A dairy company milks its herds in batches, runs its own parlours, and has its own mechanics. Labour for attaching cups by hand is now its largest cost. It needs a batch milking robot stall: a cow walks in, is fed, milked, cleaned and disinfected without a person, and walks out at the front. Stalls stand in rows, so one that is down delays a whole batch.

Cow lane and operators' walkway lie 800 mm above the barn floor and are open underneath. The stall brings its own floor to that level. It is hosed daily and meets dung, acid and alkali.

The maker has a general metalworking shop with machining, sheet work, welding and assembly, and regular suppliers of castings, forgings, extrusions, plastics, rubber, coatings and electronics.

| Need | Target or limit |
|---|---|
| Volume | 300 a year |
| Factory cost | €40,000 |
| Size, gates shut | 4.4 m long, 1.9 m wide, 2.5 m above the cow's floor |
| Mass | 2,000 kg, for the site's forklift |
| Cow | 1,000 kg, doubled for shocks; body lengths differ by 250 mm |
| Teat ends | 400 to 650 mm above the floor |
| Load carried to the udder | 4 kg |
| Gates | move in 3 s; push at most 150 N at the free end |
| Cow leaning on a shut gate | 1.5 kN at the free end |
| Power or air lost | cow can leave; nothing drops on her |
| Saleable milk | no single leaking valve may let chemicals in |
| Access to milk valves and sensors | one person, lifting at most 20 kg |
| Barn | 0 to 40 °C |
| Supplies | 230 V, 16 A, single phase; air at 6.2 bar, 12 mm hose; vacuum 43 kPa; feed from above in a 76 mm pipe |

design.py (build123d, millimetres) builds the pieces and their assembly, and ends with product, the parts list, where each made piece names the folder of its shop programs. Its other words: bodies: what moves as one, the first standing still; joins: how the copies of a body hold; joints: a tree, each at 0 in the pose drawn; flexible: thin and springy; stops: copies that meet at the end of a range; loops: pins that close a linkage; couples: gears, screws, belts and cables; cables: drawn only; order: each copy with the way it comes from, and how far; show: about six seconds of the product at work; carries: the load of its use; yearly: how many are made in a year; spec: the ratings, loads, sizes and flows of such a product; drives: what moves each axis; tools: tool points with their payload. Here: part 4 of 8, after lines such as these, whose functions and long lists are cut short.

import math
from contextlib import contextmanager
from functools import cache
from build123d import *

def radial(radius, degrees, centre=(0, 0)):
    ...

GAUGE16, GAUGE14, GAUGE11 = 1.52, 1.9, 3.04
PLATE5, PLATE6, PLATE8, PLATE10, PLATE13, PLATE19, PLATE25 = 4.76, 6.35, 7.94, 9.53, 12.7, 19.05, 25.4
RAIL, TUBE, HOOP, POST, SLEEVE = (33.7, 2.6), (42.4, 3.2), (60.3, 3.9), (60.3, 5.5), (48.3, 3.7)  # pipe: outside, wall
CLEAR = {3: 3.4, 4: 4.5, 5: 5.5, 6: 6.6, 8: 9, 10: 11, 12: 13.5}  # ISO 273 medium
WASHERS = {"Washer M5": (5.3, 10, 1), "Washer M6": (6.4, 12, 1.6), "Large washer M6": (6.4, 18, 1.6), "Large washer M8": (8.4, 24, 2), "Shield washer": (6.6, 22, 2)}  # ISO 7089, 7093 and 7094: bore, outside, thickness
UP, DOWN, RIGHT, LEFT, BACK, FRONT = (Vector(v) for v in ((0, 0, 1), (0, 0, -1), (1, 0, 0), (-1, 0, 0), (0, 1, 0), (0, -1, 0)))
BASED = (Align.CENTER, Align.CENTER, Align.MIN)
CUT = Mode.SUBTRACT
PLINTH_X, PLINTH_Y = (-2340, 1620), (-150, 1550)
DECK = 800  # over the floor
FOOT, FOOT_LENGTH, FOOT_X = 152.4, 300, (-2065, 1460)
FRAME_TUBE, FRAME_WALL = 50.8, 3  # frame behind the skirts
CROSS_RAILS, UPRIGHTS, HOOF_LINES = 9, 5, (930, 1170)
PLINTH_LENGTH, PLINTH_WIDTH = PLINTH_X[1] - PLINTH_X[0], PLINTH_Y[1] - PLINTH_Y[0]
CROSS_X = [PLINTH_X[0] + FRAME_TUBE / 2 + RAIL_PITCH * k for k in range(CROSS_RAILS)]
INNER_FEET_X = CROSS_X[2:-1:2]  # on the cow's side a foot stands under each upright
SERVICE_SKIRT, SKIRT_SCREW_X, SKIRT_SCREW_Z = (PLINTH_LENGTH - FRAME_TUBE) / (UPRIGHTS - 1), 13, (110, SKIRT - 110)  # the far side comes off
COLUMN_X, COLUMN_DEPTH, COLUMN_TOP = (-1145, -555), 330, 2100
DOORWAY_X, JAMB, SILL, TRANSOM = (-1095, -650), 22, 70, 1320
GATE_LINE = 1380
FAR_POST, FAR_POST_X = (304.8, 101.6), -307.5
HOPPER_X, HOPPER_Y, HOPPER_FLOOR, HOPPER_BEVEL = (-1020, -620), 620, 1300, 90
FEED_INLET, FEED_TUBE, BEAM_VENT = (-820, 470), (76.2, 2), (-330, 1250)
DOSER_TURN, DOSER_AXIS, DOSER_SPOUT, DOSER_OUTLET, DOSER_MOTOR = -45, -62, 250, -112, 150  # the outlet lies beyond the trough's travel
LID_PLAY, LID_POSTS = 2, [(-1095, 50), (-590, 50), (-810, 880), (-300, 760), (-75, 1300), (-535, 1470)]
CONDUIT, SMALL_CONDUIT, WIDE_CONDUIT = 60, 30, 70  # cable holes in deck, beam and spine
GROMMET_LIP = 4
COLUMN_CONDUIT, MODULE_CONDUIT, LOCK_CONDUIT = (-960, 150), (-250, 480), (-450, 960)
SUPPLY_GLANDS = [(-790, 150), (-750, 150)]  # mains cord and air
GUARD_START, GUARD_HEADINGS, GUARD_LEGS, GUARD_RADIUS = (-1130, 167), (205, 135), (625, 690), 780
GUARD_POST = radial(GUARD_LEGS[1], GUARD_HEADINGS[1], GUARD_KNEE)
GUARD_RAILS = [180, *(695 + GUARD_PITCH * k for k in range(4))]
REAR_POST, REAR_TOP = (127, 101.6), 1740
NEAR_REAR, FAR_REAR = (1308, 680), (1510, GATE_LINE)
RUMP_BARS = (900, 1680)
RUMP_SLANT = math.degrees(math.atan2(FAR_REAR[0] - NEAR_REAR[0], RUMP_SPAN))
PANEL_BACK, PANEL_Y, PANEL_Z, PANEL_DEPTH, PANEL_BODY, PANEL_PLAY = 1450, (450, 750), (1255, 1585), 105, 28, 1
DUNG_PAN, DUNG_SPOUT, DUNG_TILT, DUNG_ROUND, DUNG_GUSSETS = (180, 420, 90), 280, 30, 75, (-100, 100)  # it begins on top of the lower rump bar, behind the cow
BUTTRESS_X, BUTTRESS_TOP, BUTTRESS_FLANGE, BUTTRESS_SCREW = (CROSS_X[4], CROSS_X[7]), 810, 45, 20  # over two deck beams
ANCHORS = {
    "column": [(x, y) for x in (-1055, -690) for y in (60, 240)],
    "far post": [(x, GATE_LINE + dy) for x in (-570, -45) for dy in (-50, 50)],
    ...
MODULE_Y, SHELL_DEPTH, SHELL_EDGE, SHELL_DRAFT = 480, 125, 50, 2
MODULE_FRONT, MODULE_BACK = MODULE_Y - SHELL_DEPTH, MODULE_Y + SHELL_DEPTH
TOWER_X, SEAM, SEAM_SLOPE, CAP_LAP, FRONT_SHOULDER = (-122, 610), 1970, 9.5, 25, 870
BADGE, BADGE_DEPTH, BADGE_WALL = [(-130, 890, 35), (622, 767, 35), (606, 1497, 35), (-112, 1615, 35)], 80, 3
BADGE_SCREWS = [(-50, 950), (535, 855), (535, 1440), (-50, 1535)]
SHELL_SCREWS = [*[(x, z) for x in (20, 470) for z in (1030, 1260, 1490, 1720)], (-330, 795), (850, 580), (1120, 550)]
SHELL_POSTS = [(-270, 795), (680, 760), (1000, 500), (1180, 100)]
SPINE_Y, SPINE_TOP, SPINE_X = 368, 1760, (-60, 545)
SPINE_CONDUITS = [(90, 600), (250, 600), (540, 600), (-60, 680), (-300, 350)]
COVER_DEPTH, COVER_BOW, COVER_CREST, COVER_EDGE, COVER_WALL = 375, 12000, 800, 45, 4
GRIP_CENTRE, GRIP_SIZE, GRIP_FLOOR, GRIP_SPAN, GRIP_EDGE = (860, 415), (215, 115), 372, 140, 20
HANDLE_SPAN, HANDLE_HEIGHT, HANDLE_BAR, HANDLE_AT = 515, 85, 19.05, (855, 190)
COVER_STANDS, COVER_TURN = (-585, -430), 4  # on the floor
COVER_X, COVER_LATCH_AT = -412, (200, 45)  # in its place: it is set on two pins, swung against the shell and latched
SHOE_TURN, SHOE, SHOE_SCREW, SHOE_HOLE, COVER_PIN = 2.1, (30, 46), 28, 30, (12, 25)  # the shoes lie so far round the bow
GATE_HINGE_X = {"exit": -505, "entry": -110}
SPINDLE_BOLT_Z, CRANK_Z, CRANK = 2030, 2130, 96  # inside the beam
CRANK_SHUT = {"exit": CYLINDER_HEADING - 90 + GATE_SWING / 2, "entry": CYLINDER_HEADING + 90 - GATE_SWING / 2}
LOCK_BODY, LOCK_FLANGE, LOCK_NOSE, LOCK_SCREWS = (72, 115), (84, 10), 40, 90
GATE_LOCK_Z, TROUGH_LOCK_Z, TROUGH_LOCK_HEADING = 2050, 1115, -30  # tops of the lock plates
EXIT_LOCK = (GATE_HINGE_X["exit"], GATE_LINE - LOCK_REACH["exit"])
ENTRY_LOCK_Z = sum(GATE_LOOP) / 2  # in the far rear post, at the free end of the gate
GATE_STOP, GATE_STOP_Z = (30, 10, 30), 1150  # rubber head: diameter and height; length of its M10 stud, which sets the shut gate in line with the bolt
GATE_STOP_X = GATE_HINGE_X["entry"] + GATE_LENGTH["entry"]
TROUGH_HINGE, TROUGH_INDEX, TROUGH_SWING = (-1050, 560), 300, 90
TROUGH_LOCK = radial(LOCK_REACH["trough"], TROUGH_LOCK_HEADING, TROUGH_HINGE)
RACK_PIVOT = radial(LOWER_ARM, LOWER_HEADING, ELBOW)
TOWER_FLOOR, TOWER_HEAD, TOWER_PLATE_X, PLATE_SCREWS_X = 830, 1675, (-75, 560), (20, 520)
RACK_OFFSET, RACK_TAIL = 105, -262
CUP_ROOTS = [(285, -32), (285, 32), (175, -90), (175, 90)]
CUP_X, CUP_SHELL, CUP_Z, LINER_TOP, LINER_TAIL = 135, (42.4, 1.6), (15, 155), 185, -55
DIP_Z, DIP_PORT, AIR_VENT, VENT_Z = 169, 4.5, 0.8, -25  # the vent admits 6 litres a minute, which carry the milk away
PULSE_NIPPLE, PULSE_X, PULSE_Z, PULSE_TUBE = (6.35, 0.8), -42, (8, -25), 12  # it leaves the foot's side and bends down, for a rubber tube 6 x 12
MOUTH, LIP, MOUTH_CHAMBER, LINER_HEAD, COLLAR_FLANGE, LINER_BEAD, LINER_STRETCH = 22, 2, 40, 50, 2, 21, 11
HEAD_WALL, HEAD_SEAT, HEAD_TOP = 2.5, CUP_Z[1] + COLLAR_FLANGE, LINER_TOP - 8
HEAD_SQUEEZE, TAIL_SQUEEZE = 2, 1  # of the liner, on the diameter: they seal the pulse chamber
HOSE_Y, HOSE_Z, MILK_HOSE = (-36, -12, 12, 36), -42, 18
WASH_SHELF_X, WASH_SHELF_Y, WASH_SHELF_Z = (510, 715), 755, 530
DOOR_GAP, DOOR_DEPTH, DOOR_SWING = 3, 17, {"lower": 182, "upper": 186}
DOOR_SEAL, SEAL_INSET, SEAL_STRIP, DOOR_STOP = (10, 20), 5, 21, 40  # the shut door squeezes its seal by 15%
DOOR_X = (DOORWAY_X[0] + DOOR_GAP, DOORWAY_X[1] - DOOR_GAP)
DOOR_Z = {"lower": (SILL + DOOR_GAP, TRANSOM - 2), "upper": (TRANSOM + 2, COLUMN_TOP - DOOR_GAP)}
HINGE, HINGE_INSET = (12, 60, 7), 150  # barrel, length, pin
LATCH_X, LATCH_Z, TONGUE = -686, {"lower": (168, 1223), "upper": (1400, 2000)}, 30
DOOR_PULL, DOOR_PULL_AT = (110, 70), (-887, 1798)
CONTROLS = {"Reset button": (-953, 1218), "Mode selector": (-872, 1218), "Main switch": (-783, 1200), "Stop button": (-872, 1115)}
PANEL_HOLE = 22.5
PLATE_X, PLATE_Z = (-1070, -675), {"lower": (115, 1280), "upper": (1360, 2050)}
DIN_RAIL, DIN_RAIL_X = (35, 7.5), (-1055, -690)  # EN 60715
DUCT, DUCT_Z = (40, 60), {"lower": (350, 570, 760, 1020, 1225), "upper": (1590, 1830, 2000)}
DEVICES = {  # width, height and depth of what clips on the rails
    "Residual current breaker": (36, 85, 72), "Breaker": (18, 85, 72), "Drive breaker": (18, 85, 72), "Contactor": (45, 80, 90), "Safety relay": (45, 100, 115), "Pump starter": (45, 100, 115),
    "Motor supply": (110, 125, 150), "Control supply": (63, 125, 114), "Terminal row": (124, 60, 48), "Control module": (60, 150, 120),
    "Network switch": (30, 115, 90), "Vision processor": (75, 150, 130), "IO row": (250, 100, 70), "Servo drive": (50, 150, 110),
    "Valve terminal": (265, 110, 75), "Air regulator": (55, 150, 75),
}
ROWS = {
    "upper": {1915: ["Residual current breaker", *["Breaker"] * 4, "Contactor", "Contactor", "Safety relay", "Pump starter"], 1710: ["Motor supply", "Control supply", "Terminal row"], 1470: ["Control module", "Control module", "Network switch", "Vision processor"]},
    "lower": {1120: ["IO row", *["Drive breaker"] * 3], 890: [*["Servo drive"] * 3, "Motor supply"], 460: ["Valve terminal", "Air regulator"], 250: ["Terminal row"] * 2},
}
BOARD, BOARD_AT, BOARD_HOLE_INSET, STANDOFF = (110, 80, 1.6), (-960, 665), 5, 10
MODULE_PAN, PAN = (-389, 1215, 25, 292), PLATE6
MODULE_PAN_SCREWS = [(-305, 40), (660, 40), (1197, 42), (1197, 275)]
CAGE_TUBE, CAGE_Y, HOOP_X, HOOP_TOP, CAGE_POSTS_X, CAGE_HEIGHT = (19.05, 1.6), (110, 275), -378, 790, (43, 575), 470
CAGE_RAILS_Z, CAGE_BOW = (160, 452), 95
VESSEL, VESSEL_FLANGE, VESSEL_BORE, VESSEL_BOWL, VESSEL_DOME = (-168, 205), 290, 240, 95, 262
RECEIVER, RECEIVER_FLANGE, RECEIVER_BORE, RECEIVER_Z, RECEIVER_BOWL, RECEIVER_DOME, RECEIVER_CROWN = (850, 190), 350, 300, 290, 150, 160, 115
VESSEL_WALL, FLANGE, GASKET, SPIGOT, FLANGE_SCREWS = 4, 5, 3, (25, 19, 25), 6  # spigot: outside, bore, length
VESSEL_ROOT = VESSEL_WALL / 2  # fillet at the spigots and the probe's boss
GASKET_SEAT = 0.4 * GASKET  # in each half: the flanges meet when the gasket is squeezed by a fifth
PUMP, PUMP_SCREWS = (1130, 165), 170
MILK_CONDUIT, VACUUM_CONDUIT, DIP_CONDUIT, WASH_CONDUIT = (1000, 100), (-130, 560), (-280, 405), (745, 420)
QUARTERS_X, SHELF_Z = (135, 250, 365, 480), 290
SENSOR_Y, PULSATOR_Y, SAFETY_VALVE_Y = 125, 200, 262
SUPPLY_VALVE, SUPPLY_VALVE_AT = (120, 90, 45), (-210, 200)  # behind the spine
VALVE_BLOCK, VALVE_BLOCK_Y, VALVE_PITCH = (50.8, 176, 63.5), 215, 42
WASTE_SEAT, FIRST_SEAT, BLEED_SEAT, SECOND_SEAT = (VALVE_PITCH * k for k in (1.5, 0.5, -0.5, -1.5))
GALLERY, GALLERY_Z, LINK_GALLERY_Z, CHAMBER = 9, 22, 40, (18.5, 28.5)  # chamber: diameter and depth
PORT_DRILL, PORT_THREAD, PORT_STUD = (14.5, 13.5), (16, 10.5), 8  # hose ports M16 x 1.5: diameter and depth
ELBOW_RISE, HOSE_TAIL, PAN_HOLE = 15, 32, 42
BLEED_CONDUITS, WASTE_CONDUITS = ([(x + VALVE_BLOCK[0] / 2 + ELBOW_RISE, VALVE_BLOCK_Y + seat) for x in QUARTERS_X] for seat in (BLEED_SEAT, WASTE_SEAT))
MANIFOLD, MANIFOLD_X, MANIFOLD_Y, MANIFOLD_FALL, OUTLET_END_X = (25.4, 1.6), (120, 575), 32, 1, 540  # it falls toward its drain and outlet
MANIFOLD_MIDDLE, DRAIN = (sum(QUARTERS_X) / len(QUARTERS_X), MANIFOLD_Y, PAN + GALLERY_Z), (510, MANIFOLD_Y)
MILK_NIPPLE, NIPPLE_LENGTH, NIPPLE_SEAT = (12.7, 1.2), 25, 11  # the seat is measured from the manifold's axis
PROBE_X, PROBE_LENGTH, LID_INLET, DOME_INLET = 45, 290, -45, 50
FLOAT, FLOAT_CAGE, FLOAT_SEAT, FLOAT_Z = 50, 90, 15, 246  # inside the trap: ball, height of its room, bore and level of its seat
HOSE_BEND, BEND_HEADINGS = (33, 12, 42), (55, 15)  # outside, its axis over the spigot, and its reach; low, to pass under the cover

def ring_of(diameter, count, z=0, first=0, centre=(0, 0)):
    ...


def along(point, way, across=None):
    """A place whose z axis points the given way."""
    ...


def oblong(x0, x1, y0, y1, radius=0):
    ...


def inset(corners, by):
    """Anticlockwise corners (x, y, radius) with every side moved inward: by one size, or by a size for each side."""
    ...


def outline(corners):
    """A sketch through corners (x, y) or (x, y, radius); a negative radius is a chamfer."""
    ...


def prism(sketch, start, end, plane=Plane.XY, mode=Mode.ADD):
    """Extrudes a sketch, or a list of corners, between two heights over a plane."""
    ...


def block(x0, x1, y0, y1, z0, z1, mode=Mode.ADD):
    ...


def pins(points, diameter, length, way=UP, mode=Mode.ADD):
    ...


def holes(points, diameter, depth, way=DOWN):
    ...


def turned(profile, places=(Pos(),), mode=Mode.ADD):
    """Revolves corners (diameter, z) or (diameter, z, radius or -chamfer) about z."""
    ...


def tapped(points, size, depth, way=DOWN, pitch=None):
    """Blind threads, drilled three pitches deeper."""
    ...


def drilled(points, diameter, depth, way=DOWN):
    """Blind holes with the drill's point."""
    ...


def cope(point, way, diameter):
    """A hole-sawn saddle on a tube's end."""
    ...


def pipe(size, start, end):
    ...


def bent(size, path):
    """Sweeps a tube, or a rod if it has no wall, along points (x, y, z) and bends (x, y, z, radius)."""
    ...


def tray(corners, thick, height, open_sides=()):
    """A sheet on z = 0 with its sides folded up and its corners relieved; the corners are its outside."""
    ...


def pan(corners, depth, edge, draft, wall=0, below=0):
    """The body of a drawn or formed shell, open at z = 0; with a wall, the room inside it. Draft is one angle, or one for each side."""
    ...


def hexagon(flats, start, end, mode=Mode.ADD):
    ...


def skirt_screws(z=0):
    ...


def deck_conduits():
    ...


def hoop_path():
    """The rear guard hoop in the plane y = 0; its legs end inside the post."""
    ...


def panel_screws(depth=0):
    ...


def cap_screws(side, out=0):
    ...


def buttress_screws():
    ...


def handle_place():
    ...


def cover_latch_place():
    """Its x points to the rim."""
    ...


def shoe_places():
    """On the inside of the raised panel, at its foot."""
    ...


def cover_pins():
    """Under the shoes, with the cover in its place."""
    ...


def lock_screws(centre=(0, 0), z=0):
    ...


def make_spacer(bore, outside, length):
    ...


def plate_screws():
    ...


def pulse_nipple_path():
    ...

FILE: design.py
def make_pulse_nipple():
    with BuildPart() as nipple:
        bent(PULSE_NIPPLE, pulse_nipple_path())
    return nipple.part


def make_nipple(size, length):
    with BuildPart() as nipple:
        pipe(size, 0, length)
    return nipple.part


def liner_bore():
    """The mouthpiece's chamber, the barrel, and the short milk tube."""
    base, floor = HEAD_SEAT + 3, CUP_Z[0] - 15
    return [(MOUTH_CHAMBER + 0.4, HEAD_TOP), (MOUTH_CHAMBER, base, 2), (23, base, 2), (22, floor + 42, 20), (11, floor + 18), (10, LINER_TAIL)]


def make_liner(is_pierced=True):
    """Drawn as moulded, on its lower bead. For milking it is pulled through to the upper one, which stretches the barrel by 7%."""
    rim, bore, floor = CUP_Z[1], CUP_SHELL[0] - 2 * CUP_SHELL[1] + HEAD_SQUEEZE, CUP_Z[0] - 15
    beads = [corner for z in (floor - 5, floor - 5 + LINER_STRETCH) for corner in ((MILK_HOSE, z - 5), (LINER_BEAD, z - 1), (LINER_BEAD, z), (MILK_HOSE, z))]
    lap = LINER_HEAD - 2 * HEAD_WALL + 0.5
    head = [(bore, rim - 8), (bore, HEAD_SEAT), (lap, HEAD_SEAT), (lap, HEAD_TOP, -1)]
    with BuildPart() as liner:
        turned([(MILK_HOSE, LINER_TAIL), *beads, (MILK_HOSE, floor + 18), (27, floor + 41, 20), (28, rim - 14, 3), *head, *liner_bore()])
        holes([(-LINER_HEAD / 2, 0, DIP_Z)], DIP_PORT, 10, RIGHT)
        if is_pierced:
            holes([(MILK_HOSE / 2, 0, VENT_Z)], AIR_VENT, 6, LEFT)
    return liner.part


def make_mouthpiece(is_pierced=True):
    """A thin lip over the liner's chamber. The collar squeezes its skirt onto the liner's head, and the dip nozzle pins both."""
    # Moulded apart from the liner, whose core could not be drawn through the mouth
    inside, lip = LINER_HEAD - 2 * HEAD_WALL, LINER_TOP - LIP
    with BuildPart() as mouthpiece:
        turned([(inside, HEAD_SEAT), (LINER_HEAD, HEAD_SEAT), (LINER_HEAD, LINER_TOP, 7), (MOUTH, LINER_TOP, 0.6), (MOUTH, lip, 0.6), (inside, lip, 5)])
        if is_pierced:
            holes([(-LINER_HEAD / 2, 0, DIP_Z)], DIP_PORT, 5, RIGHT)
    return mouthpiece.part


def make_cup_collar():
    """Slips over the shell; its flange is caught between the shell's rim and the liner's head, which it grips."""
    rim, slip, bore, grip = CUP_Z[1], CUP_SHELL[0] + 0.5, CUP_SHELL[0] - 2 * CUP_SHELL[1] + HEAD_SQUEEZE, LINER_HEAD - 1
    with BuildPart() as collar:
        turned([(slip, rim - 26, -0.5), (50, rim - 26, -1), (50, rim - 16), (58, rim - 8), (58, rim + 23, 3), (grip, rim + 23, -1), (grip, rim + COLLAR_FLANGE), (bore, rim + COLLAR_FLANGE), (bore, rim), (slip, rim)])
        holes([(-29, 0, DIP_Z)], 5, 6, RIGHT)
    return collar.part


def make_dip_nozzle():
    with BuildPart() as nozzle:
        turned([(2, -10), (5.06, -10, -0.5), (5.06, 0), (12, 0), (12, 5, -1), (5, 5), (5, 13, -0.8), (2, 13)])
    return nozzle.part


# ==== Wash unit


def cup_centres():
    return [(RACK_PIVOT[0] + x + CUP_X, RACK_PIVOT[1] + RACK_OFFSET + y) for x, y in CUP_ROOTS]


def jetter_screws():
    return [(x + dx, y) for x, y in cup_centres() for dx in (-17, 17)]


def make_wash_shelf():
    with BuildPart() as shelf:
        tray(oblong(*WASH_SHELF_X, SPINE_Y + PLATE5, WASH_SHELF_Y), GAUGE11, 35, open_sides=(0, 2))
        holes(cup_centres(), 12, GAUGE11, UP)
        holes(jetter_screws(), CLEAR[5], GAUGE11, UP)
    return shelf.part


def make_jetter():
    """Its nozzle enters the liner when the rack is lifted."""
    with BuildPart() as jetter:
        turned([(6, -46), (14, -46, 1), (19, -28), (50, -22, 2), (50, 0), (11, 0), (11, 22, -1), (6, 22)])
        tapped([(dx, 0, 0) for dx in (-17, 17)], 5, 11)
    return jetter.part


# ==== Cabinet


def make_door(door):
    with BuildPart() as leaf:
        tray(oblong(*DOOR_X, *DOOR_Z[door]), GAUGE14, DOOR_DEPTH)
        holes([*((LATCH_X, z) for z in LATCH_Z[door]), *(CONTROLS.values() if door == "lower" else ())], PANEL_HOLE, GAUGE14, UP)
        if door == "upper":
            prism(Pos(*DOOR_PULL_AT) * outline(door_pull_section(6)), 0, GAUGE14, mode=CUT)
        mirror(about=Plane.XY, mode=Mode.REPLACE)
    return leaf.part


def make_door_seal(door):
    rim = inset(oblong(*DOOR_X, *DOOR_Z[door], SEAL_INSET + DOOR_SEAL[0] + 2), SEAL_INSET)
    with BuildPart() as seal:
        prism(rim, -GAUGE14 - DOOR_SEAL[1], -GAUGE14)
        prism(inset(rim, DOOR_SEAL[0]), -GAUGE14 - DOOR_SEAL[1], -GAUGE14, mode=CUT)
    return seal.part


def door_pull_section(by):
    return inset(oblong(-DOOR_PULL[0] / 2, DOOR_PULL[0] / 2, -DOOR_PULL[1] / 2, DOOR_PULL[1] / 2, 12), by)


def make_door_pull():
    with BuildPart() as pull:
        prism(door_pull_section(0), 0, 3)
        prism(door_pull_section(6), -20, 0)
        add(pan(door_pull_section(5.5), 4, 0, 8).moved(Pos(0, 0, -GAUGE14) * Rot(180, 0, 0)))  # the barb
        prism(door_pull_section(8.5), -17.5, 3, mode=CUT)
    return pull.part


def make_hinge_half(upper):
    barrel, length, pin = HINGE
    with BuildPart() as half:
        if upper:
            turned([(pin + 0.2, 0), (barrel, 0), (barrel, length / 2, 4), (0, length / 2), (0, 23), (pin + 0.2, 23)])
            block(4, 18, barrel / 2 - 3, barrel / 2, 0, 25)
        else:
            turned([(0, -length / 2), (barrel, -length / 2, 4), (barrel, 0), (pin, 0), (pin, 22, -1), (0, 22)])
            block(-18, -4, barrel / 2 - 3, barrel / 2, -25, 0)
    return half.part


def make_latch_housing():
    with BuildPart() as housing:
        turned([(14.1, -18), (22, -18, -1), (22, 0), (28, 0), (28, 4, 2), (18, 4), (18, -4), (14.1, -4)])
    return housing.part


def make_latch_spindle():
    with BuildPart() as spindle:
        turned([(6, -JAMB), (14, -JAMB), (14, -4), (17.8, -4), (17.8, -2), (0, -2), (0, -10), (6, -10)])
        block(-4, 4, -4, 4, -2, 3)
        block(-4, 4, -4, 4, -JAMB - 3.8, -JAMB)
        holes([(0, 0, -JAMB)], 6, 4)
    return spindle.part


def make_latch_tongue():
    """Its ramps draw the door onto its seal."""
    plan, ramp = oblong(-10, TONGUE, -10, 10, 8), 3.2
    with BuildPart() as tongue:
        prism(plan, -JAMB - 4, -JAMB - ramp)
        add(pan(plan, ramp, 0, 60).moved(Pos(0, 0, -JAMB - ramp)))
        pins([(0, 0, -JAMB - ramp)], 16, ramp)
        block(-4.05, 4.05, -4.05, 4.05, -JAMB - 4, -JAMB, CUT)
    return tongue.part


def control_barrel(bezel, height):
    """For a 22 mm panel hole, IEC 60947-5-1."""
    groove = [(22, -15.5), (21, -15.5), (21, -13), (22, -13)]  # takes the contact block's catches
    turned([(0, -18), (22, -18, -0.8), *groove, (22, 0), (bezel, 0), (bezel, height, 1.2), (0, height)])


def make_reset_button():
    with BuildPart() as button:
        control_barrel(29.5, 9)
        turned([(0, 9), (22.5, 9), (22.5, 11, 1), (0, 11)])
    return button.part


def make_mode_selector():
    with BuildPart() as selector:
        control_barrel(30, 9)
        add(pan(oblong(-4, 4, -14, 14, 3.5), 16, 2, 3).moved(Pos(0, 0, 9)))
    return selector.part


def make_main_switch():
    with BuildPart() as switch:
        control_barrel(40, 8)
        prism(oblong(-32, 32, -32, 32, 5), 0, 6)
        turned([(0, 6), (54, 6), (50, 18, 3), (0, 18)])
        add(pan(oblong(-6, 6, -27, 27, 5), 16, 2, 3).moved(Pos(0, 0, 18)))
    return switch.part


def make_stop_button():
    with BuildPart() as button:
        control_barrel(29.5, 11)
        turned([(0, 11), (18, 11), (18, 20), (40, 20, 1.5), (40, 39, 9), (0, 39)])
    return button.part


def make_contact_block():
    with BuildPart() as contacts:
        block(-15, 15, -20, 20, -47, -13)
        turned([(0, -18), (22, -18), (22, -15.4), (21.2, -15.4), (21.2, -14.5), (22, -13), (0, -13)], mode=CUT)  # the catches and their lead-in
        for inner, outer, top in ((19.5, 22, -18), (24.4, 27, -13)):  # frees the collar, which is slit into four arms
            turned([(inner, -28), (outer, -28), (outer, top), (inner, top)], mode=CUT)
        with PolarLocations(11.6, 4):
            with Locations((0, 0, -28)):
                Box(3, 8, 15, align=BASED, mode=CUT)
        holes([(x, y, -47) for x in (-5, 5) for y in (-13, 13)], 5.5, 2, UP)
    return contacts.part


def plate_studs(door):
    return [(x, z) for x in (PLATE_X[0] + 15, PLATE_X[1] - 15) for z in (PLATE_Z[door][0] + 20, PLATE_Z[door][1] - 20)]


def rail_screws(z):
    return [(DIN_RAIL_X[0] + 8, z), (DIN_RAIL_X[1] - 8, z)]

def board_holes(centre=(0, 0)):
    return [(centre[0] + sx * (BOARD[0] / 2 - BOARD_HOLE_INSET), centre[1] + sy * (BOARD[1] / 2 - BOARD_HOLE_INSET)) for sx in (-1, 1) for sy in (-1, 1)]


def make_mounting_plate(door):
    with BuildPart() as plate:
        prism(oblong(*PLATE_X, *PLATE_Z[door], 5), -GAUGE11, 0)
        holes(plate_studs(door), CLEAR[6], GAUGE11)
        holes([p for z in (*ROWS[door], *DUCT_Z[door]) for p in rail_screws(z)], 5, GAUGE11)
        if door == "lower":
            holes(board_holes(BOARD_AT), 3, GAUGE11)
    return plate.part


def make_din_rail():
    width, height = DIN_RAIL
    half = [(width / 2, height), (12.5, height), (12.5, 1)], [(13.5, 0), (13.5, height - 1), (width / 2, height - 1)]
    other = lambda corners: [(-y, z) for y, z in corners[::-1]]
    with BuildPart() as rail:
        prism(half[0] + other(half[0]) + other(half[1]) + half[1], *DIN_RAIL_X, Plane.YZ)
        holes(rail_screws(0), CLEAR[5], 1, UP)
    return rail.part


def make_duct():
    width, height = DUCT
    with BuildPart() as duct:
        block(*DIN_RAIL_X, -width / 2, width / 2, 0, height)
        block(*DIN_RAIL_X, 1.5 - width / 2, width / 2 - 1.5, 1.5, height, CUT)
        with Locations((sum(DIN_RAIL_X) / 2, 0, 12)), GridLocations(20, 0, 17, 1):
            Box(9, width, height, align=BASED, mode=CUT)
        holes(rail_screws(0), CLEAR[5], 1.5, UP)
    return duct.part


def make_device(name):
    """A housing that clips on the rail, with its rows of terminals stepped back above and below."""
    # Every device has this one shape, without its own plugs, ports and knobs
    (width, height, depth), (rail, rise) = DEVICES[name], DIN_RAIL
    half = [(rail / 2 - 0.8, rise - 2.5), (height / 2, rise - 2.5), (height / 2, 0.7 * depth), (height / 2 - 14, 0.7 * depth), (height / 2 - 14, depth, 2)]
    half = [(rail / 2, rise), (rail / 2, rise - 1), (rail / 2 - 0.8, rise - 1), *half]
    with BuildPart() as device:
        prism(half + [(-y, *rest) for y, *rest in half[::-1]], 0, width, Plane.YZ)
        ways = max(1, int(width // 12))
        holes([(width * (k + 0.5) / ways, side * (height / 2 - 7), 0.7 * depth) for k in range(ways) for side in (-1, 1)], 6, 3)
        block(3, width - 3, -height / 6, height / 6, depth - 0.6, depth, CUT)
    return device.part


def make_valve_board():
    with BuildPart() as board:
        prism(oblong(-BOARD[0] / 2, BOARD[0] / 2, -BOARD[1] / 2, BOARD[1] / 2), 0, BOARD[2])
        holes(board_holes(), 3.2, BOARD[2], UP)
    return board.part


def make_standoff():
    with BuildPart() as standoff:
        hexagon(5.5, 0, STANDOFF)
        pins([(0, 0, 0)], 3, 6, DOWN)
        holes([(0, 0, STANDOFF)], 3, 6)
    return standoff.part


def make_earth_stud():
    with BuildPart() as stud:
        turned([(0, 0), (16, 0), (16, 2), (6, 2), (6, 11, -0.6), (0, 11)])
    return stud.part


def make_earth_lug():
    with BuildPart() as lug:
        prism(oblong(-6, 14, -6, 6, 5), 0, 1)
        block(10, 20, -3, 3, 0, 5)
        holes([(0, 0)], 6.4, 1, UP)
    return lug.part


def make_gland():
    with BuildPart() as gland:
        hexagon(24, 0, 6)
        turned([(0, -8), (20, -8), (20, 9), (25, 9), (25, 26, 6), (0, 26)])
        holes([(0, 0, 26)], 13, 34)
    return gland.part


# ==== Milking module


def valve_block_screws(x=0, y=0):
    return [(x + side * 18, y + side * VALVE_PITCH) for side in (-1, 1)]


def make_module_pan():
    (x0, x1, y0, y1), half = MODULE_PAN, PAN_HOLE / 2
    with BuildPart() as module_pan:
        prism([(x0, y0, -60), (x1, y0, 15), (x1, y1, 15), (x0, y1, 15)], 0, PAN)
        holes(MODULE_PAN_SCREWS, CLEAR[6], PAN, UP)
        holes([p for x in QUARTERS_X for p in valve_block_screws(x, VALVE_BLOCK_Y)], 5, PAN, UP)
        holes(ring_of(PUMP_SCREWS, 4, 0, 45, PUMP), 6, PAN, UP)
        holes([VESSEL, MILK_CONDUIT], CONDUIT + 3 * GROMMET_LIP, PAN, UP)
        holes(BLEED_CONDUITS, PAN_HOLE, PAN, UP)
        for (x, y), out in (*((p, 50) for p in WASTE_CONDUITS), (DRAIN, -50)):
            prism(oblong(x - half, x + half, min(y - half, y + out), max(y + half, y + out), half - 1), 0, PAN, mode=CUT)
    return module_pan.part


def cage_hoop_path():
    return [(0, CAGE_Y[0], PAN), (0, CAGE_Y[0], HOOP_TOP - 200, 150), (0, CAGE_Y[1], HOOP_TOP + 40, 40), (0, CAGE_Y[1], PAN)]


def make_cage_hoop():
    with BuildPart() as hoop:
        bent(CAGE_TUBE, cage_hoop_path())
    return hoop.part


def cage_rail_path():
    return [(HOOP_X, CAGE_Y[0], 0), (VESSEL[0], CAGE_Y[0] - CAGE_BOW, 0, 300), (CAGE_POSTS_X[0], CAGE_Y[0], 0)]


def make_cage_rail():
    path = cage_rail_path()
    with BuildPart() as rail:
        bent(CAGE_TUBE, path)
        for end in (path[0], path[-1]):
            cope(end, UP, CAGE_TUBE[0])
    return rail.part


def flange_screws(flange, z=0, centre=(0, 0)):
    return ring_of(flange - 20, FLANGE_SCREWS, z, 0, centre)


def ring_plate(plan, flange, bore, centre):
    prism(plan, -PLATE6, 0)
    holes([centre], bore + 2 * VESSEL_WALL + 4, PLATE6)
    holes(flange_screws(flange, 0, centre), 6, PLATE6)


def make_vessel_shelf():
    x0, x1, y = HOOP_X + CAGE_TUBE[0] / 2, CAGE_POSTS_X[0] - CAGE_TUBE[0] / 2, VESSEL[1] + VESSEL_FLANGE / 2
    with BuildPart() as shelf:
        ring_plate([(x0, CAGE_Y[0] - 8, 3), (VESSEL[0], CAGE_Y[0] - CAGE_BOW - 4, 300), (x1, CAGE_Y[0] - 8, 3), (x1, y, 50), (x0, y, 50)], VESSEL_FLANGE, VESSEL_BORE, VESSEL)
    return shelf.part


def receiver_legs():
    return [(RECEIVER[0] + side * (RECEIVER_FLANGE / 2 + 12), RECEIVER[1] + dy) for side in (-1, 1) for dy in (-55, 55)]


def make_receiver_shelf():
    (x, y), half = RECEIVER, RECEIVER_FLANGE / 2
    with BuildPart() as shelf:
        ring_plate(oblong(x - half - 24, x + half + 24, y - half, y + half, 105), RECEIVER_FLANGE, RECEIVER_BORE, RECEIVER)
    return shelf.part


def make_vessel_half(flange, bore, height, crown, inlet=0, probe=0, is_tapped=True):
    """Open at z = 0, with a spigot on its axis; an inlet is a second spigot so far from it, and a probe has a tapped boss."""
    outside, way, length = SPIGOT
    top, slope = bore - 2 * height * math.tan(math.radians(3)), 0.08 * bore
    with BuildPart() as half:
        turned([(0, 0), (flange, 0), (flange - 0.4, FLANGE), (bore + 2 * VESSEL_WALL - 0.5, FLANGE, 1.5), (top + 2 * VESSEL_WALL, height - slope, crown + VESSEL_WALL), (outside + 0.8, height, VESSEL_ROOT), (outside, height + length), (0, height + length)])
        spigots = [Pos(x, 0) for x in {0, inlet}]
        if inlet:
            turned([(0, FLANGE), (outside + 0.8, FLANGE), (outside + 0.8, height), (outside, height + length), (0, height + length)], [Pos(inlet, 0)])
            fillet(half.edges(Select.NEW), VESSEL_ROOT)
        if probe:
            turned([(0, FLANGE), (29, FLANGE), (29, height - 10), (28.4, height + 10), (0, height + 10)], [Pos(probe, 0)])
            fillet(half.edges(Select.NEW), VESSEL_ROOT)
        turned([(0, 0), (bore, 0), (top, height - slope - VESSEL_WALL, crown), (outside + 1, height - VESSEL_WALL), (0, height - VESSEL_WALL)], mode=CUT)
        turned([(0, 0), (way + 0.8, 0), (way + 0.8, height - 30), (way - 0.4, height + length), (0, height + length)], spigots, CUT)
        if probe and is_tapped:
            holes([(probe, 0, height + 10)], 20, 30)
        elif probe:
            turned([(0, 0), (18, 0), (18, height - 30), (17, height + 10), (0, height + 10)], [Pos(probe, 0)], CUT)
        turned([(0, 0), (flange - 31.8, 0), (flange - 32, GASKET_SEAT), (0, GASKET_SEAT)], mode=CUT)
        holes(flange_screws(flange), CLEAR[6], FLANGE, UP)
    return half.part


def make_gasket(flange, bore):
    """Inside the ring of screws."""
    return make_spacer(bore + 6, flange - 32, GASKET)


def make_level_probe():
    with BuildPart() as probe:
        turned([(0, -PROBE_LENGTH), (8, -PROBE_LENGTH, 3), (8, -12), (20, -12, -1), (20, 0), (24, 0), (24, 32, 3), (10, 32), (10, 42), (0, 42)])
        hexagon(27, 0, 8)
    return probe.part


def make_float_cage():
    """Its stem is pushed into the trap's outlet; milk that overflows lifts the ball against the seat, and shuts the vacuum off."""
    room, stem, top = FLOAT + 1, SPIGOT[1] + 1, VESSEL_DOME + 20 - FLOAT_Z
    with BuildPart() as cage:
        turned([(0, -FLOAT_CAGE - 4), (room + 8, -FLOAT_CAGE - 4, 2), (room + 8, 4, 2), (stem, 4), (stem, top, -1), (FLOAT_SEAT, top), (FLOAT_SEAT, 0), (room, 0), (room, -FLOAT_CAGE), (0, -FLOAT_CAGE)])
        for x, y in ((12, room), (room, 12)):
            block(-x, x, -y, y, -FLOAT_CAGE, -6, CUT)
    return cage.part


def make_float():
    with BuildPart() as ball:
        Sphere(FLOAT / 2)
    return ball.part


def make_hose_bend():
    """Its socket reaches down from z = 0, and its spigot points along x."""
    (outside, rise, reach), (spigot, bore, length) = HOSE_BEND, SPIGOT
    with BuildPart() as bend:
        turned([(0, 4 - length), (outside, 4 - length, 1), (outside, rise + spigot / 2 + 1, 6), (0, rise + spigot / 2 + 1)])
        pins([(0, 0, rise)], spigot, reach, RIGHT)
        holes([(0, 0, 0)], spigot - 0.6, length)
        holes([(0, 0, 0)], bore + 1, rise + bore / 2 + 0.5, UP)
        holes([(0, 0, rise)], bore, reach, RIGHT)
    return bend.part


def unit_screws(y, z=0):
    return [(x + dx, y, z) for x in QUARTERS_X for dx in (-30, 30)]


def make_unit_shelf():
    x0, x1 = CAGE_POSTS_X[0] + CAGE_TUBE[0] / 2, CAGE_POSTS_X[1] - CAGE_TUBE[0] / 2
    with BuildPart() as shelf:
        tray(oblong(x0, x1, CAGE_Y[0] - 20, CAGE_Y[1] + 20), PLATE5, 32, open_sides=(1, 3))
        holes([p for y in (SENSOR_Y, PULSATOR_Y, SAFETY_VALVE_Y) for p in unit_screws(y)], 5, PLATE5, UP)
        holes([(x, SENSOR_Y) for x in QUARTERS_X], 24, PLATE5, UP)
        mirror(about=Plane.XY, mode=Mode.REPLACE)
    return shelf.part


def unit_foot():
    prism(oblong(-38, 38, -20, 20, 8), 0, 5)
    holes([(dx, 0) for dx in (-30, 30)], CLEAR[5], 5, UP)


def make_milk_sensor():
    """The quarter's milk falls through it."""
    with BuildPart() as sensor:
        unit_foot()
        turned([(0, -20), (12, -20), (12, 0), (40, 0), (46, 30, 5), (46, 130, 12), (12, 140), (12, 165), (0, 165)])
        prism(oblong(-19, 19, 50, 115, 6), 10, 34, Plane.XZ)
        holes([(0, 0, 165)], 9, 185)
    return sensor.part


def make_pulsator():
    with BuildPart() as pulsator:
        unit_foot()
        add(pan(oblong(-23, 23, -26, 26, 8), 150, 10, 1.5).moved(Pos(0, 0, 5)))
        pins([(0, y, 150) for y in (-9, 9)], 8, 25)
    return pulsator.part


def make_safety_valve():
    """A stack of blocks; from below, its nipples are inlet, bleed, outlet and, on top, pilot air."""
    grooves = [corner for z in (45, 75, 105, 135) for corner in ((46, z - 0.6), (44.8, z), (46, z + 0.6))]
    with BuildPart() as valve:
        unit_foot()
        turned([(0, 5), (46, 5), *grooves, (46, 175, -2), (6, 175), (6, 195), (0, 195)])
        pins([(20, 0, z) for z in (60, 90, 120)], 6, 18, RIGHT)
    return valve.part


def supply_valve_screws(centre=(0, 0)):
    return [(centre[0] + side * (SUPPLY_VALVE[0] / 2 - 15), centre[1]) for side in (-1, 1)]


def make_supply_valve():
    """Sends water, drying air or teat dip to the nozzles: three inlets below, the outlet and the pilots above."""
    width, height, depth = SUPPLY_VALVE
    with BuildPart() as valve:
        prism(oblong(-width / 2, width / 2, -height / 2, height / 2, 5), -depth, 0)
        pins([(x, -height / 2, -depth / 2) for x in (-40, -28, -16)], 8, 20, FRONT)
        pins([(x, height / 2, -depth / 2) for x in (-20, 35)], 12, 20, BACK)
        holes(supply_valve_screws(), 6, 12)
    return valve.part


def valve_ports():
    return [(0, y, VALVE_BLOCK[2]) for y in (WASTE_SEAT, FIRST_SEAT, BLEED_SEAT, SECOND_SEAT)]


def hose_ports():
    """To the manifold, from the cup, to the air, and to waste: mouth, way out, and length of the passage."""
    x, y = VALVE_BLOCK[0] / 2, VALVE_BLOCK[1] / 2
    return [((0, -y, GALLERY_Z), FRONT, y + SECOND_SEAT), ((0, y, GALLERY_Z), BACK, y - FIRST_SEAT), ((x, BLEED_SEAT, GALLERY_Z), RIGHT, x), ((x, WASTE_SEAT, LINK_GALLERY_Z), RIGHT, x)]


def link_port():
    return (0, -VALVE_BLOCK[1] / 2, LINK_GALLERY_Z)


def valve_block_bores():
    """Mouth, way, diameter and depth of each passage."""
    _, length, height = VALVE_BLOCK
    seats = [(p, DOWN, d, depth) for p in valve_ports() for d, depth in (CHAMBER, (GALLERY, height - GALLERY_Z))]
    ports = [(p, -way, GALLERY, depth) for p, way, depth in hose_ports()]
    return [*seats, *ports, (link_port(), BACK, GALLERY, length / 2 + FIRST_SEAT)]


def make_valve_block():
    """The cup's gallery runs under the waste seat and the first blocking seat. A plugged gallery links the chambers of block, bleed and block,
    so that two shut seats and a vented space stand between waste and good milk."""
    width, length, height = VALVE_BLOCK
    with BuildPart() as valve_block:
        block(-width / 2, width / 2, -length / 2, length / 2, 0, height)
        for point, way, diameter, depth in valve_block_bores():
            drilled([point], diameter, depth, way)
        holes(valve_ports(), 20, 15)
        for point, way, _ in hose_ports():
            drilled([point], *PORT_DRILL, -way)
            holes([point], *PORT_THREAD, -way)
        tapped([link_port()], 12, 13, BACK, 1.5)
        holes(valve_block_screws(), CLEAR[5], height, UP)
    return valve_block.part


def make_milk_valve():
    """Shut: its poppet lies in the cone of the chamber. The hexagon is on top, where a socket reaches it between its neighbours."""
    seat = lambda diameter: (diameter, -CHAMBER[1] - 0.3 * (CHAMBER[0] - diameter))
    with BuildPart() as valve:
        turned([(0, seat(10)[1]), seat(10), seat(14), (14, -26), (8, -24), (8, -14), (20, -14, -1), (20, 0), (30, 0), (30, 30), (40, 36), (40, 113, 5), (6, 113), (6, 140), (0, 140)])
        hexagon(22, 113, 125)
    return valve.part


def barbed_tail(place=Pos()):
    turned([(0, 0), (12, 0), (12, 16), (14, 16), (12, 24), (14, 24), (12, HOSE_TAIL), (0, HOSE_TAIL)], [place])


def make_hose_tail():
    with BuildPart() as tail:
        pins([(0, 0, 0)], PORT_THREAD[0], PORT_STUD, DOWN)
        hexagon(19, 0, 6)
        barbed_tail()
        holes([(0, 0, HOSE_TAIL)], GALLERY, HOSE_TAIL + PORT_STUD)
    return tail.part


def make_hose_elbow():
    with BuildPart() as elbow:
        pins([(0, 0, 0)], PORT_THREAD[0], PORT_STUD, DOWN)
        prism(oblong(-9.5, 9.5, -9.5, 9.5, 3), 0, ELBOW_RISE + 9)
        barbed_tail(along((0, 0, ELBOW_RISE), RIGHT))
        drilled([(0, 0, -PORT_STUD)], GALLERY, PORT_STUD + ELBOW_RISE + 3, UP)
        holes([(0, 0, ELBOW_RISE)], 8, HOSE_TAIL, RIGHT)
    return elbow.part


def on_manifold(x):
    """Its axis at x of the stall."""
    return Pos(MANIFOLD_MIDDLE) * Rot(0, MANIFOLD_FALL, 0) * Pos(x - MANIFOLD_MIDDLE[0], 0)


def make_manifold():
    """Its open end takes the hose to the receiver, and a brush."""
    with BuildPart() as manifold:
        pipe(MANIFOLD, *MANIFOLD_X)
        holes([(0, 0, x) for x in QUARTERS_X], MILK_NIPPLE[0], MANIFOLD[0], RIGHT)
        holes([(0, 0, DRAIN[0])], MILK_NIPPLE[0], MANIFOLD[0], FRONT)
    return manifold.part


def make_manifold_end(x, bore=0):
    height = round(on_manifold(x).position.Z - PAN, 1)
    with BuildPart() as end:
        prism([(-18, 0), (18, 0), (18, height + 18, 17), (-18, height + 18, 17)], 0, GAUGE11)
        if bore:
            holes([(0, height)], bore, GAUGE11, UP)
    return end.part


def make_drain_valve():
    """A duckbill: the vacuum holds it shut."""
    bore = MILK_NIPPLE[0] - 0.7
    with BuildPart() as valve:
        turned([(bore, 12), (18, 12, 1), (18, -28), (0, -28), (0, -22), (8, -6), (8, 0), (bore, 0)])
        for side in (-1, 1):
            prism([(side * 9, -6), (side * 1.5, -28), (side * 10, -28), (side * 10, -6)], -10, 10, Plane.XZ, CUT)
    return valve.part


def make_milk_pump():
    """Stands on its head, with the motor above."""
    ribs = [corner for z in range(150, 290, 20) for corner in ((124, z), (136, z + 2), (136, z + 10), (124, z + 12))]
    with BuildPart() as pump:
        prism(oblong(-72, 72, -72, 72, 12), 0, 8)
        turned([(0, 8), (100, 8), (100, 30), (112, 45), (112, 105, 10), (80, 110), (80, 135), (124, 140), *ribs, (124, 295), (138, 295), (138, 350, 25), (0, 350)])
        pins([(0, 0, 62)], SPIGOT[0], 90, LEFT)
        pins([(0, 0, 85)], SPIGOT[0], 85, FRONT)
        block(-28, 28, -95, -55, 190, 270)
        holes(ring_of(PUMP_SCREWS, 4, 0, 45), CLEAR[6], 8, UP)
    return pump.part


# ==== Where the pieces go, what joins them, and in which order

PLACES, BODIES, JOINS, LATCHES, STEPS, CARRIER = {}, {"frame": []}, [], [], [[]], ["frame"]
ON_DECK = Pos(0, 0, DECK)


def at(x, y, z, place=Pos()):
    """A point of the stall, or of something placed in it, measured from the floor."""
    return [round(v, 3) for v in (ON_DECK * place * Pos(x, y, z)).position]


def aimed(place, way):
    return (place * Pos(way)).position - place.position


def copy_of(piece, place, body=None, **joins):
    """Records one copy; each join names the copy, or the copies, that it is joined to."""
    PLACES.setdefault(piece, []).append(ON_DECK * place)
    name = f"{piece}-{len(PLACES[piece])}"
    BODIES.setdefault(body or CARRIER[-1], []).append(name)
    for how, others in joins.items():
        JOINS.extend([name, other, how] for other in ([others] if isinstance(others, str) else others))
    return name


def step(names, way, travel=None, **more):
    STEPS[-1].append({"put": names, **({"from": [round(v, 5) for v in way], "travel": travel or 100} if way else {}), **more})


def put(piece, place=Pos(), way=None, travel=None, body=None, **joins):
    """Fits one copy, which comes along its own z axis unless a way is given."""
    name = copy_of(piece, place, body, **joins)
    step([name], way or aimed(place, UP), travel)
    return name


def put_all(piece, places, way=None, travel=None, body=None, **joins):
    """Fits copies that come the same way in one step."""
    names = [copy_of(piece, place, body, **joins) for place in places]
    step(names, way or aimed(places[0], UP), travel)
    return names


def screws(piece, points, way=UP, place=Pos(), body=None, travel=None):
    """Screws or nuts whose heads look the given way; both are in the coordinates of the place."""
    length = piece.rpartition("x")[2]
    return put_all(piece, [place * along(p, way) for p in points], travel=travel or (int(length) + 3 if length.isdigit() else 35), body=body)


def washered(piece, washer, points, way=UP, place=Pos()):
    put_all(washer, [place * along(p, way) for p in points], travel=10)
    return screws(piece, [Vector(*p) + Vector(way) * WASHERS[washer][2] for p in points], way, place)


@contextmanager
def aside(name, way=UP, travel=None, body=None, **more):
    """What is fitted inside this block is built aside, and goes in as one."""
    STEPS.append([])
    CARRIER.append(body or CARRIER[-1])
    yield
    CARRIER.pop()
    steps = STEPS.pop()
    steps[0] = {"put": steps[0]["put"]}
    STEPS[-1].append({"group": name, "steps": steps})
    step(["@" + name], way, travel, **more)


@contextmanager
def carried_by(body):
    CARRIER.append(body)
    yield
    CARRIER.pop()


def copies(piece, shape):
    return [shape.moved(place) for place in PLACES[piece]]


UPRIGHT_PLANE = Rot(90, 0, 0)  # stands a drawing up, facing the operator
DOSER = Pos(*FEED_INLET, HOPPER_FLOOR - PLATE5) * Rot(0, 0, DOSER_TURN)


def anchor(foot, thick=PLATE6):
    screws("Bolt M10x25" if thick <= PLATE6 else "Bolt M10x30", [(x, y, thick) for x, y in ANCHORS[foot]], travel=130)


def lay_out_plinth():
    half = FRAME_TUBE / 2
    top, bottom = -PLATE5 - half, FOOT - DECK + half
    sides, (x0, x1) = (PLINTH_Y[0] + half, PLINTH_Y[1] - half), PLINTH_X
    spread = lambda count: [x0 + half + (PLINTH_LENGTH - FRAME_TUBE) * k / (count - 1) for k in range(count)]
    crosswise = lambda x, z: along((x, sides[0] + half, z), BACK, RIGHT)
    with aside("plinth", None):
        lower = put_all("Long rail", [along((x0, y, bottom), RIGHT, BACK) for y in sides], UP)
        put_all("Cross rail", [crosswise(x, bottom) for x in spread(3)], UP, weld=lower)
        uprights = []
        for y, rail in zip(sides, lower):
            put_all("Plinth foot", [along((x, y + math.copysign(FOOT / 2 - half, -y), FOOT / 2 - DECK), RIGHT, BACK) for x in (FOOT_X if y < 0 else (*FOOT_X, *INNER_FEET_X))], DOWN, weld=rail)
            uprights.append(put_all("Upright" if y < 0 else "Service upright", [Pos(x, y, bottom + half) for x in spread(UPRIGHTS)], weld=rail))
        upper = [put("Long rail", along((x0, y, top), RIGHT, BACK), UP, weld=posts) for y, posts in zip(sides, uprights)]
        ends, inner = put_all("Cross rail", [crosswise(x, top) for x in spread(2)], UP, weld=upper), CROSS_X[1:-1]
        cross = [ends[0], *put_all("Deck beam", [crosswise(x, top - half) for x in inner], UP, weld=upper), ends[1]]
        for k, x in enumerate(inner, 1):
            put_all("Deck stringer", [along((x + half, y, top), RIGHT, BACK) for y in HOOF_LINES], UP, weld=cross[k:k + 2])
        deck = put("Deck", weld=upper + cross)  # stitch welded from below
        put_all("Nut plate", [Pos(x, y, -PLATE5) for foot, points in ANCHORS.items() if foot != "rear" for x, y in points], DOWN, 30, weld=deck)
        for pad in ("Near anchor pad", "Far anchor pad"):
            put(pad, Pos(0, 0, -PLATE5), DOWN, weld=[deck, *cross[-2:]])
        skirt = put("Long skirt", along((x0, PLINTH_Y[0], FOOT - DECK), FRONT, RIGHT), weld=[lower[0], upper[0]])
        put("Skirt ledge", Pos(x0, PLINTH_Y[0] - GAUGE16, FOOT - DECK), FRONT, weld=skirt)
        put("End skirt", along((x1, PLINTH_Y[0], FOOT - DECK), RIGHT, BACK), weld=["Cross rail-3", cross[-1]])
        put("End skirt", along((x0, PLINTH_Y[1], FOOT - DECK), LEFT, FRONT), weld=["Cross rail-1", cross[0]])
    screws("Gland", SUPPLY_GLANDS)


def close_plinth():
    put("Cable entry", Pos(*COLUMN_CONDUIT), DOWN, 30)
    for diameter, points in deck_conduits().items():
        put_all(f"Grommet {diameter}", [Pos(*p) for p in points if p != COLUMN_CONDUIT], DOWN, 30)
    for k in range(UPRIGHTS - 1):
        place = along((CROSS_X[-1] - k * SERVICE_SKIRT, PLINTH_Y[1], FOOT - DECK), BACK, LEFT)
        put("Service skirt", place)
        screws("Button screw M5x10", skirt_screws(GAUGE16), UP, place)


def lay_out_portal():
    with aside("portal"):
        foot = put("Column foot")
        left = put("Column left", weld=foot)
        right = put("Column right", weld=foot)
        jambs = [put("Jamb strip", Pos(x, 0) * SIDEWAYS, UP, weld=side) for x, side in ((DOORWAY_X[0] - GAUGE14, left), (DOORWAY_X[1], right))]
        bar = put("Guard bar", Pos(*GUARD_START) * Rot(0, 0, GUARD_HEADINGS[0] - 180), weld=[foot, left])
        back = put("Column back", Pos(0, COLUMN_DEPTH, 0) * UPRIGHT_PLANE, UP, weld=[foot, left, right])
        sill = put("Sill", way=FRONT, weld=[foot, *jambs])
        strips = [put("Seal strip", facing(JAMB) * Pos(x, 0), UP, weld=jamb) for x, jamb in zip((DOORWAY_X[0], DOORWAY_X[1] - SEAL_STRIP), jambs)]
        for z, others in ((SILL, [sill]), (TRANSOM - DOOR_STOP / 2, []), (COLUMN_TOP - DOOR_STOP, [])):
            put("Door stop", facing(JAMB) * Pos(0, z), FRONT, weld=strips + others)
        weld_into_column(back)
        hopper = put("Hopper", way=BACK, weld=back)
        put("Hopper floor", Pos(0, 0, HOPPER_FLOOR), DOWN, weld=[hopper, back])
        beam = put("Beam floor", Pos(0, 0, COLUMN_TOP), weld=[left, right, back, hopper])
        put("Feed inlet", Pos(*FEED_INLET, COLUMN_TOP), weld=beam)
        put_all("Lid post", [Pos(*p, COLUMN_TOP + GAUGE11) for p in LID_POSTS], weld=beam)
        post = put("Far post", Pos(FAR_POST_X, GATE_LINE), DOWN, weld=beam)
        far_foot = put("Far foot", way=DOWN, weld=post)
        weld_gate_mounts(far_foot, post, beam)
        with aside("guard", Vector(*radial(1, GUARD_HEADINGS[0]))):
            post = put("Guard post", weld=[bar, left])
            rails = put_all("Guard rail", [Pos(0, 0, z) for z in GUARD_RAILS], Vector(*radial(-1, GUARD_HEADINGS[1])), weld=[post, bar, left])
            put("Guard sheet", way=FRONT, weld=rails[:2])
            put("Guard foot", Pos(*GUARD_POST), DOWN, weld=post)
    for foot in ("column", "far post", "guard"):
        anchor(foot)
    put_all("Beam grommet", [Pos(*p, COLUMN_TOP + GAUGE11) for p in (COLUMN_CONDUIT, LOCK_CONDUIT)], travel=30)
    put("Feed doser", DOSER, DOWN)
    screws("Cap screw M5x12", ring_of(120, 4, -6, 45), DOWN, DOSER, travel=110)


def lay_out_rear_frame():
    bar = lambda z: along((NEAR_REAR[0], NEAR_REAR[1] + REAR_POST[1] / 2, z), (*radial(1, 90 - RUMP_SLANT), 0), (*radial(1, -RUMP_SLANT), 0))
    panel = along((PANEL_BACK, 0, 0), RIGHT, BACK)
    with aside("rear frame"):
        near = put("Near rear post", Pos(*NEAR_REAR))
        bars = put_all("Rump bar", [bar(z) for z in RUMP_BARS], BACK, weld=near)
        far = put("Far rear post", Pos(*FAR_REAR), BACK, weld=bars)
        for post, place in ((near, NEAR_REAR), (far, FAR_REAR)):
            put("Rear foot", Pos(*place), DOWN, weld=post)
            put("Post cap", Pos(*place, REAR_TOP), weld=post)
        lock = ENTRY_LOCK_PLACE
        put("Lock pad", lock * Pos(0, 0, -LOCK_FLANGE[1]), weld=far)
        put("Stop lug", facing(FAR_REAR[1] - REAR_POST[1] / 2) * Pos(GATE_STOP_X, GATE_STOP_Z), weld=far)
        step([copy_of("Lock barrel", lock), copy_of("Lock bolt", lock, "entry lock")], LEFT, 160)
        screws("Button screw M8x16", lock_screws(), UP, lock)
        put("Rear hoop", Pos(0, NEAR_REAR[1]), Vector(*hoop_path()[1][:3]).sub(hoop_path()[0]).normalized(), weld=near)
        middle = Pos((NEAR_REAR[0] + FAR_REAR[0]) / 2, (NEAR_REAR[1] + FAR_REAR[1]) / 2, RUMP_BARS[0])
        tilted = middle * Rot(0, 0, -RUMP_SLANT) * Rot(0, DUNG_TILT, 0)
        gussets = put_all("Pan gusset", [tilted * facing(y) for y in DUNG_GUSSETS], aimed(tilted, RIGHT), weld=bars[0])
        put("Dung pan", tilted * Pos(0, 0, TUBE[0] / 2), weld=[bars[0], *gussets])
        arm = put("Panel arm", Pos(0, NEAR_REAR[1]), RIGHT, weld=near)
        put("Panel housing", panel, UP, weld=arm)
        put("Touch panel", panel)
        washered("Cap screw M5x90", "Washer M5", panel_screws(), DOWN, panel)
    anchor("rear", PLATE10)
    put("Post plug", along((FAR_REAR[0] + REAR_POST[0] / 2, FAR_REAR[1], ENTRY_LOCK_Z), RIGHT), travel=20)
    with aside("gate stop", BACK, 40):
        put("Gate stop", along((GATE_STOP_X, GATE_LINE - TUBE[0] / 2 - GATE_STOP[1], GATE_STOP_Z), BACK))
        put("Nut M10", along((GATE_STOP_X, FAR_REAR[1] - REAR_POST[1] / 2, GATE_STOP_Z), BACK), FRONT, 35)


def facing(y):
    """Stands a drawing in (x, height) up at y; its z points to the operator."""
    return Pos(0, y, 0) * UPRIGHT_PLANE


def lay_out_spine():
    with aside("spine"):
        spine = put("Spine", Pos(0, SPINE_Y))
        put_all("Shell boss", [along((x, SPINE_Y, z), FRONT) for x, z in SHELL_SCREWS], weld=spine)
        weld_wash_shelf(spine)
        for x, turn in zip(BUTTRESS_X, (0, 180)):
            buttress = put("Buttress", Pos(x, 0, (BUTTRESS_TOP + PLATE13) / 2) * Rot(0, turn, 0), BACK, weld=spine)
            put("Buttress foot", Pos(x, 0), DOWN, weld=buttress)
        put("Tower ledge", Pos(0, SPINE_Y + PLATE5, TOWER_FLOOR), BACK, weld=spine)
        fit_hose_eye(HANGER, BACK, weld=spine)
        put("Supply valve", facing(SPINE_Y + PLATE5) * Pos(*SUPPLY_VALVE_AT), BACK)
        screws("Button screw M6x12", supply_valve_screws(SUPPLY_VALVE_AT), UP, facing(SPINE_Y))
        put_all(f"Grommet {WIDE_CONDUIT}", [facing(SPINE_Y) * Pos(*p) for p in SPINE_CONDUITS], travel=30)
        put_all("Shell post", [along((x, SPINE_Y + PLATE5, z), BACK) for x, z in SHELL_POSTS])
        screws("Button screw M6x12", SHELL_POSTS, UP, facing(SPINE_Y))
    anchor("spine", PLATE5)
    anchor("buttress", PLATE13)


COVER_ON = facing(MODULE_FRONT) * Pos(COVER_X, 0)


def lay_out_shells():
    with aside("operator shell", FRONT):
        shell = put("Operator shell", facing(MODULE_Y))
        tongue = COVER_ON * cover_latch_place() * Pos(0, 0, -JAMB)
        reach = (MODULE_FRONT - tongue.position.Y) / aimed(tongue, RIGHT).Y
        put("Cover keeper", tongue * Pos(reach, 0), FRONT, weld=shell)
        put_all("Badge post", [facing(MODULE_FRONT) * Pos(*p) for p in BADGE_SCREWS])
        screws("Button screw M6x12", BADGE_SCREWS, DOWN, facing(MODULE_FRONT + GAUGE11))
    screws("Button screw M6x12", SHELL_SCREWS, UP, facing(MODULE_FRONT))
    with aside("cow shell", BACK, 400):
        shell = put("Cow shell", facing(MODULE_Y))
        put("Wash hood", facing(MODULE_BACK), BACK, weld=shell)
        put("Front bulge", facing(MODULE_BACK), BACK, weld=shell)
        put("Front hoop", Pos(0, MODULE_Y), FRONT, weld=shell)
    screws("Button screw M6x12", SHELL_POSTS + plate_screws() + buttress_screws(), DOWN, facing(MODULE_BACK))
    cap = Pos(TOWER_X[0], MODULE_Y, SEAM) * Rot(0, SEAM_SLOPE, 0)
    put("Tower cap", cap, UP)
    screws("Button screw M5x10", cap_screws(1), BACK, cap)
    screws("Button screw M5x10", cap_screws(-1), FRONT, cap)
    put("Badge panel", facing(MODULE_FRONT))
    screws("Button screw M6x12", BADGE_SCREWS, UP, facing(MODULE_FRONT - BADGE_DEPTH))


def lay_out_cover():
    screws("Cover pin", cover_pins())
    cover = Pos(*COVER_STANDS, -DECK) * Rot(0, 0, COVER_TURN) * UPRIGHT_PLANE
    with aside("service cover", FRONT):
        put("Service cover", cover)
        put("Cover handle", cover * handle_place())
        washered("Button screw M8x16", "Large washer M8", [(x, 0, -COVER_WALL) for x in (-HANDLE_SPAN / 2, HANDLE_SPAN / 2)], DOWN, cover * handle_place())
        grip = cover * Pos(*GRIP_CENTRE, GRIP_FLOOR)
        put("Cover grip", grip)
        washered("Button screw M6x12", "Large washer M6", [(x, 0, -COVER_WALL) for x in (-GRIP_SPAN / 2, GRIP_SPAN / 2)], DOWN, grip)
        for shoe in shoe_places():
            put("Cover shoe", cover * shoe, aimed(cover * shoe, DOWN))
            screws("Button screw M6x10", [(0, SHOE_SCREW, COVER_WALL)], UP, cover * shoe)
        fit_latch("cover latch", cover * cover_latch_place(), COVER_WALL)


SIDEWAYS = along((0, 0, 0), RIGHT, BACK)  # stands a drawing in (y, height) up, facing +x
TROUGH = Pos(*TROUGH_HINGE)
EXIT_LOCK_PLACE = Pos(*EXIT_LOCK, GATE_LOCK_Z - PLATE13) * Rot(0, 0, 180)
TROUGH_LOCK_PLACE = Pos(*TROUGH_LOCK, TROUGH_LOCK_Z - PLATE13) * Rot(0, 0, -90)

ENTRY_LOCK_PLACE = along((FAR_REAR[0] - REAR_POST[0] / 2 - PLATE8 - LOCK_FLANGE[1], FAR_REAR[1], ENTRY_LOCK_Z), LEFT, BACK)


def crank_pin(gate):
    return radial(CRANK, CRANK_SHUT[gate], (GATE_HINGE_X[gate], GATE_LINE))
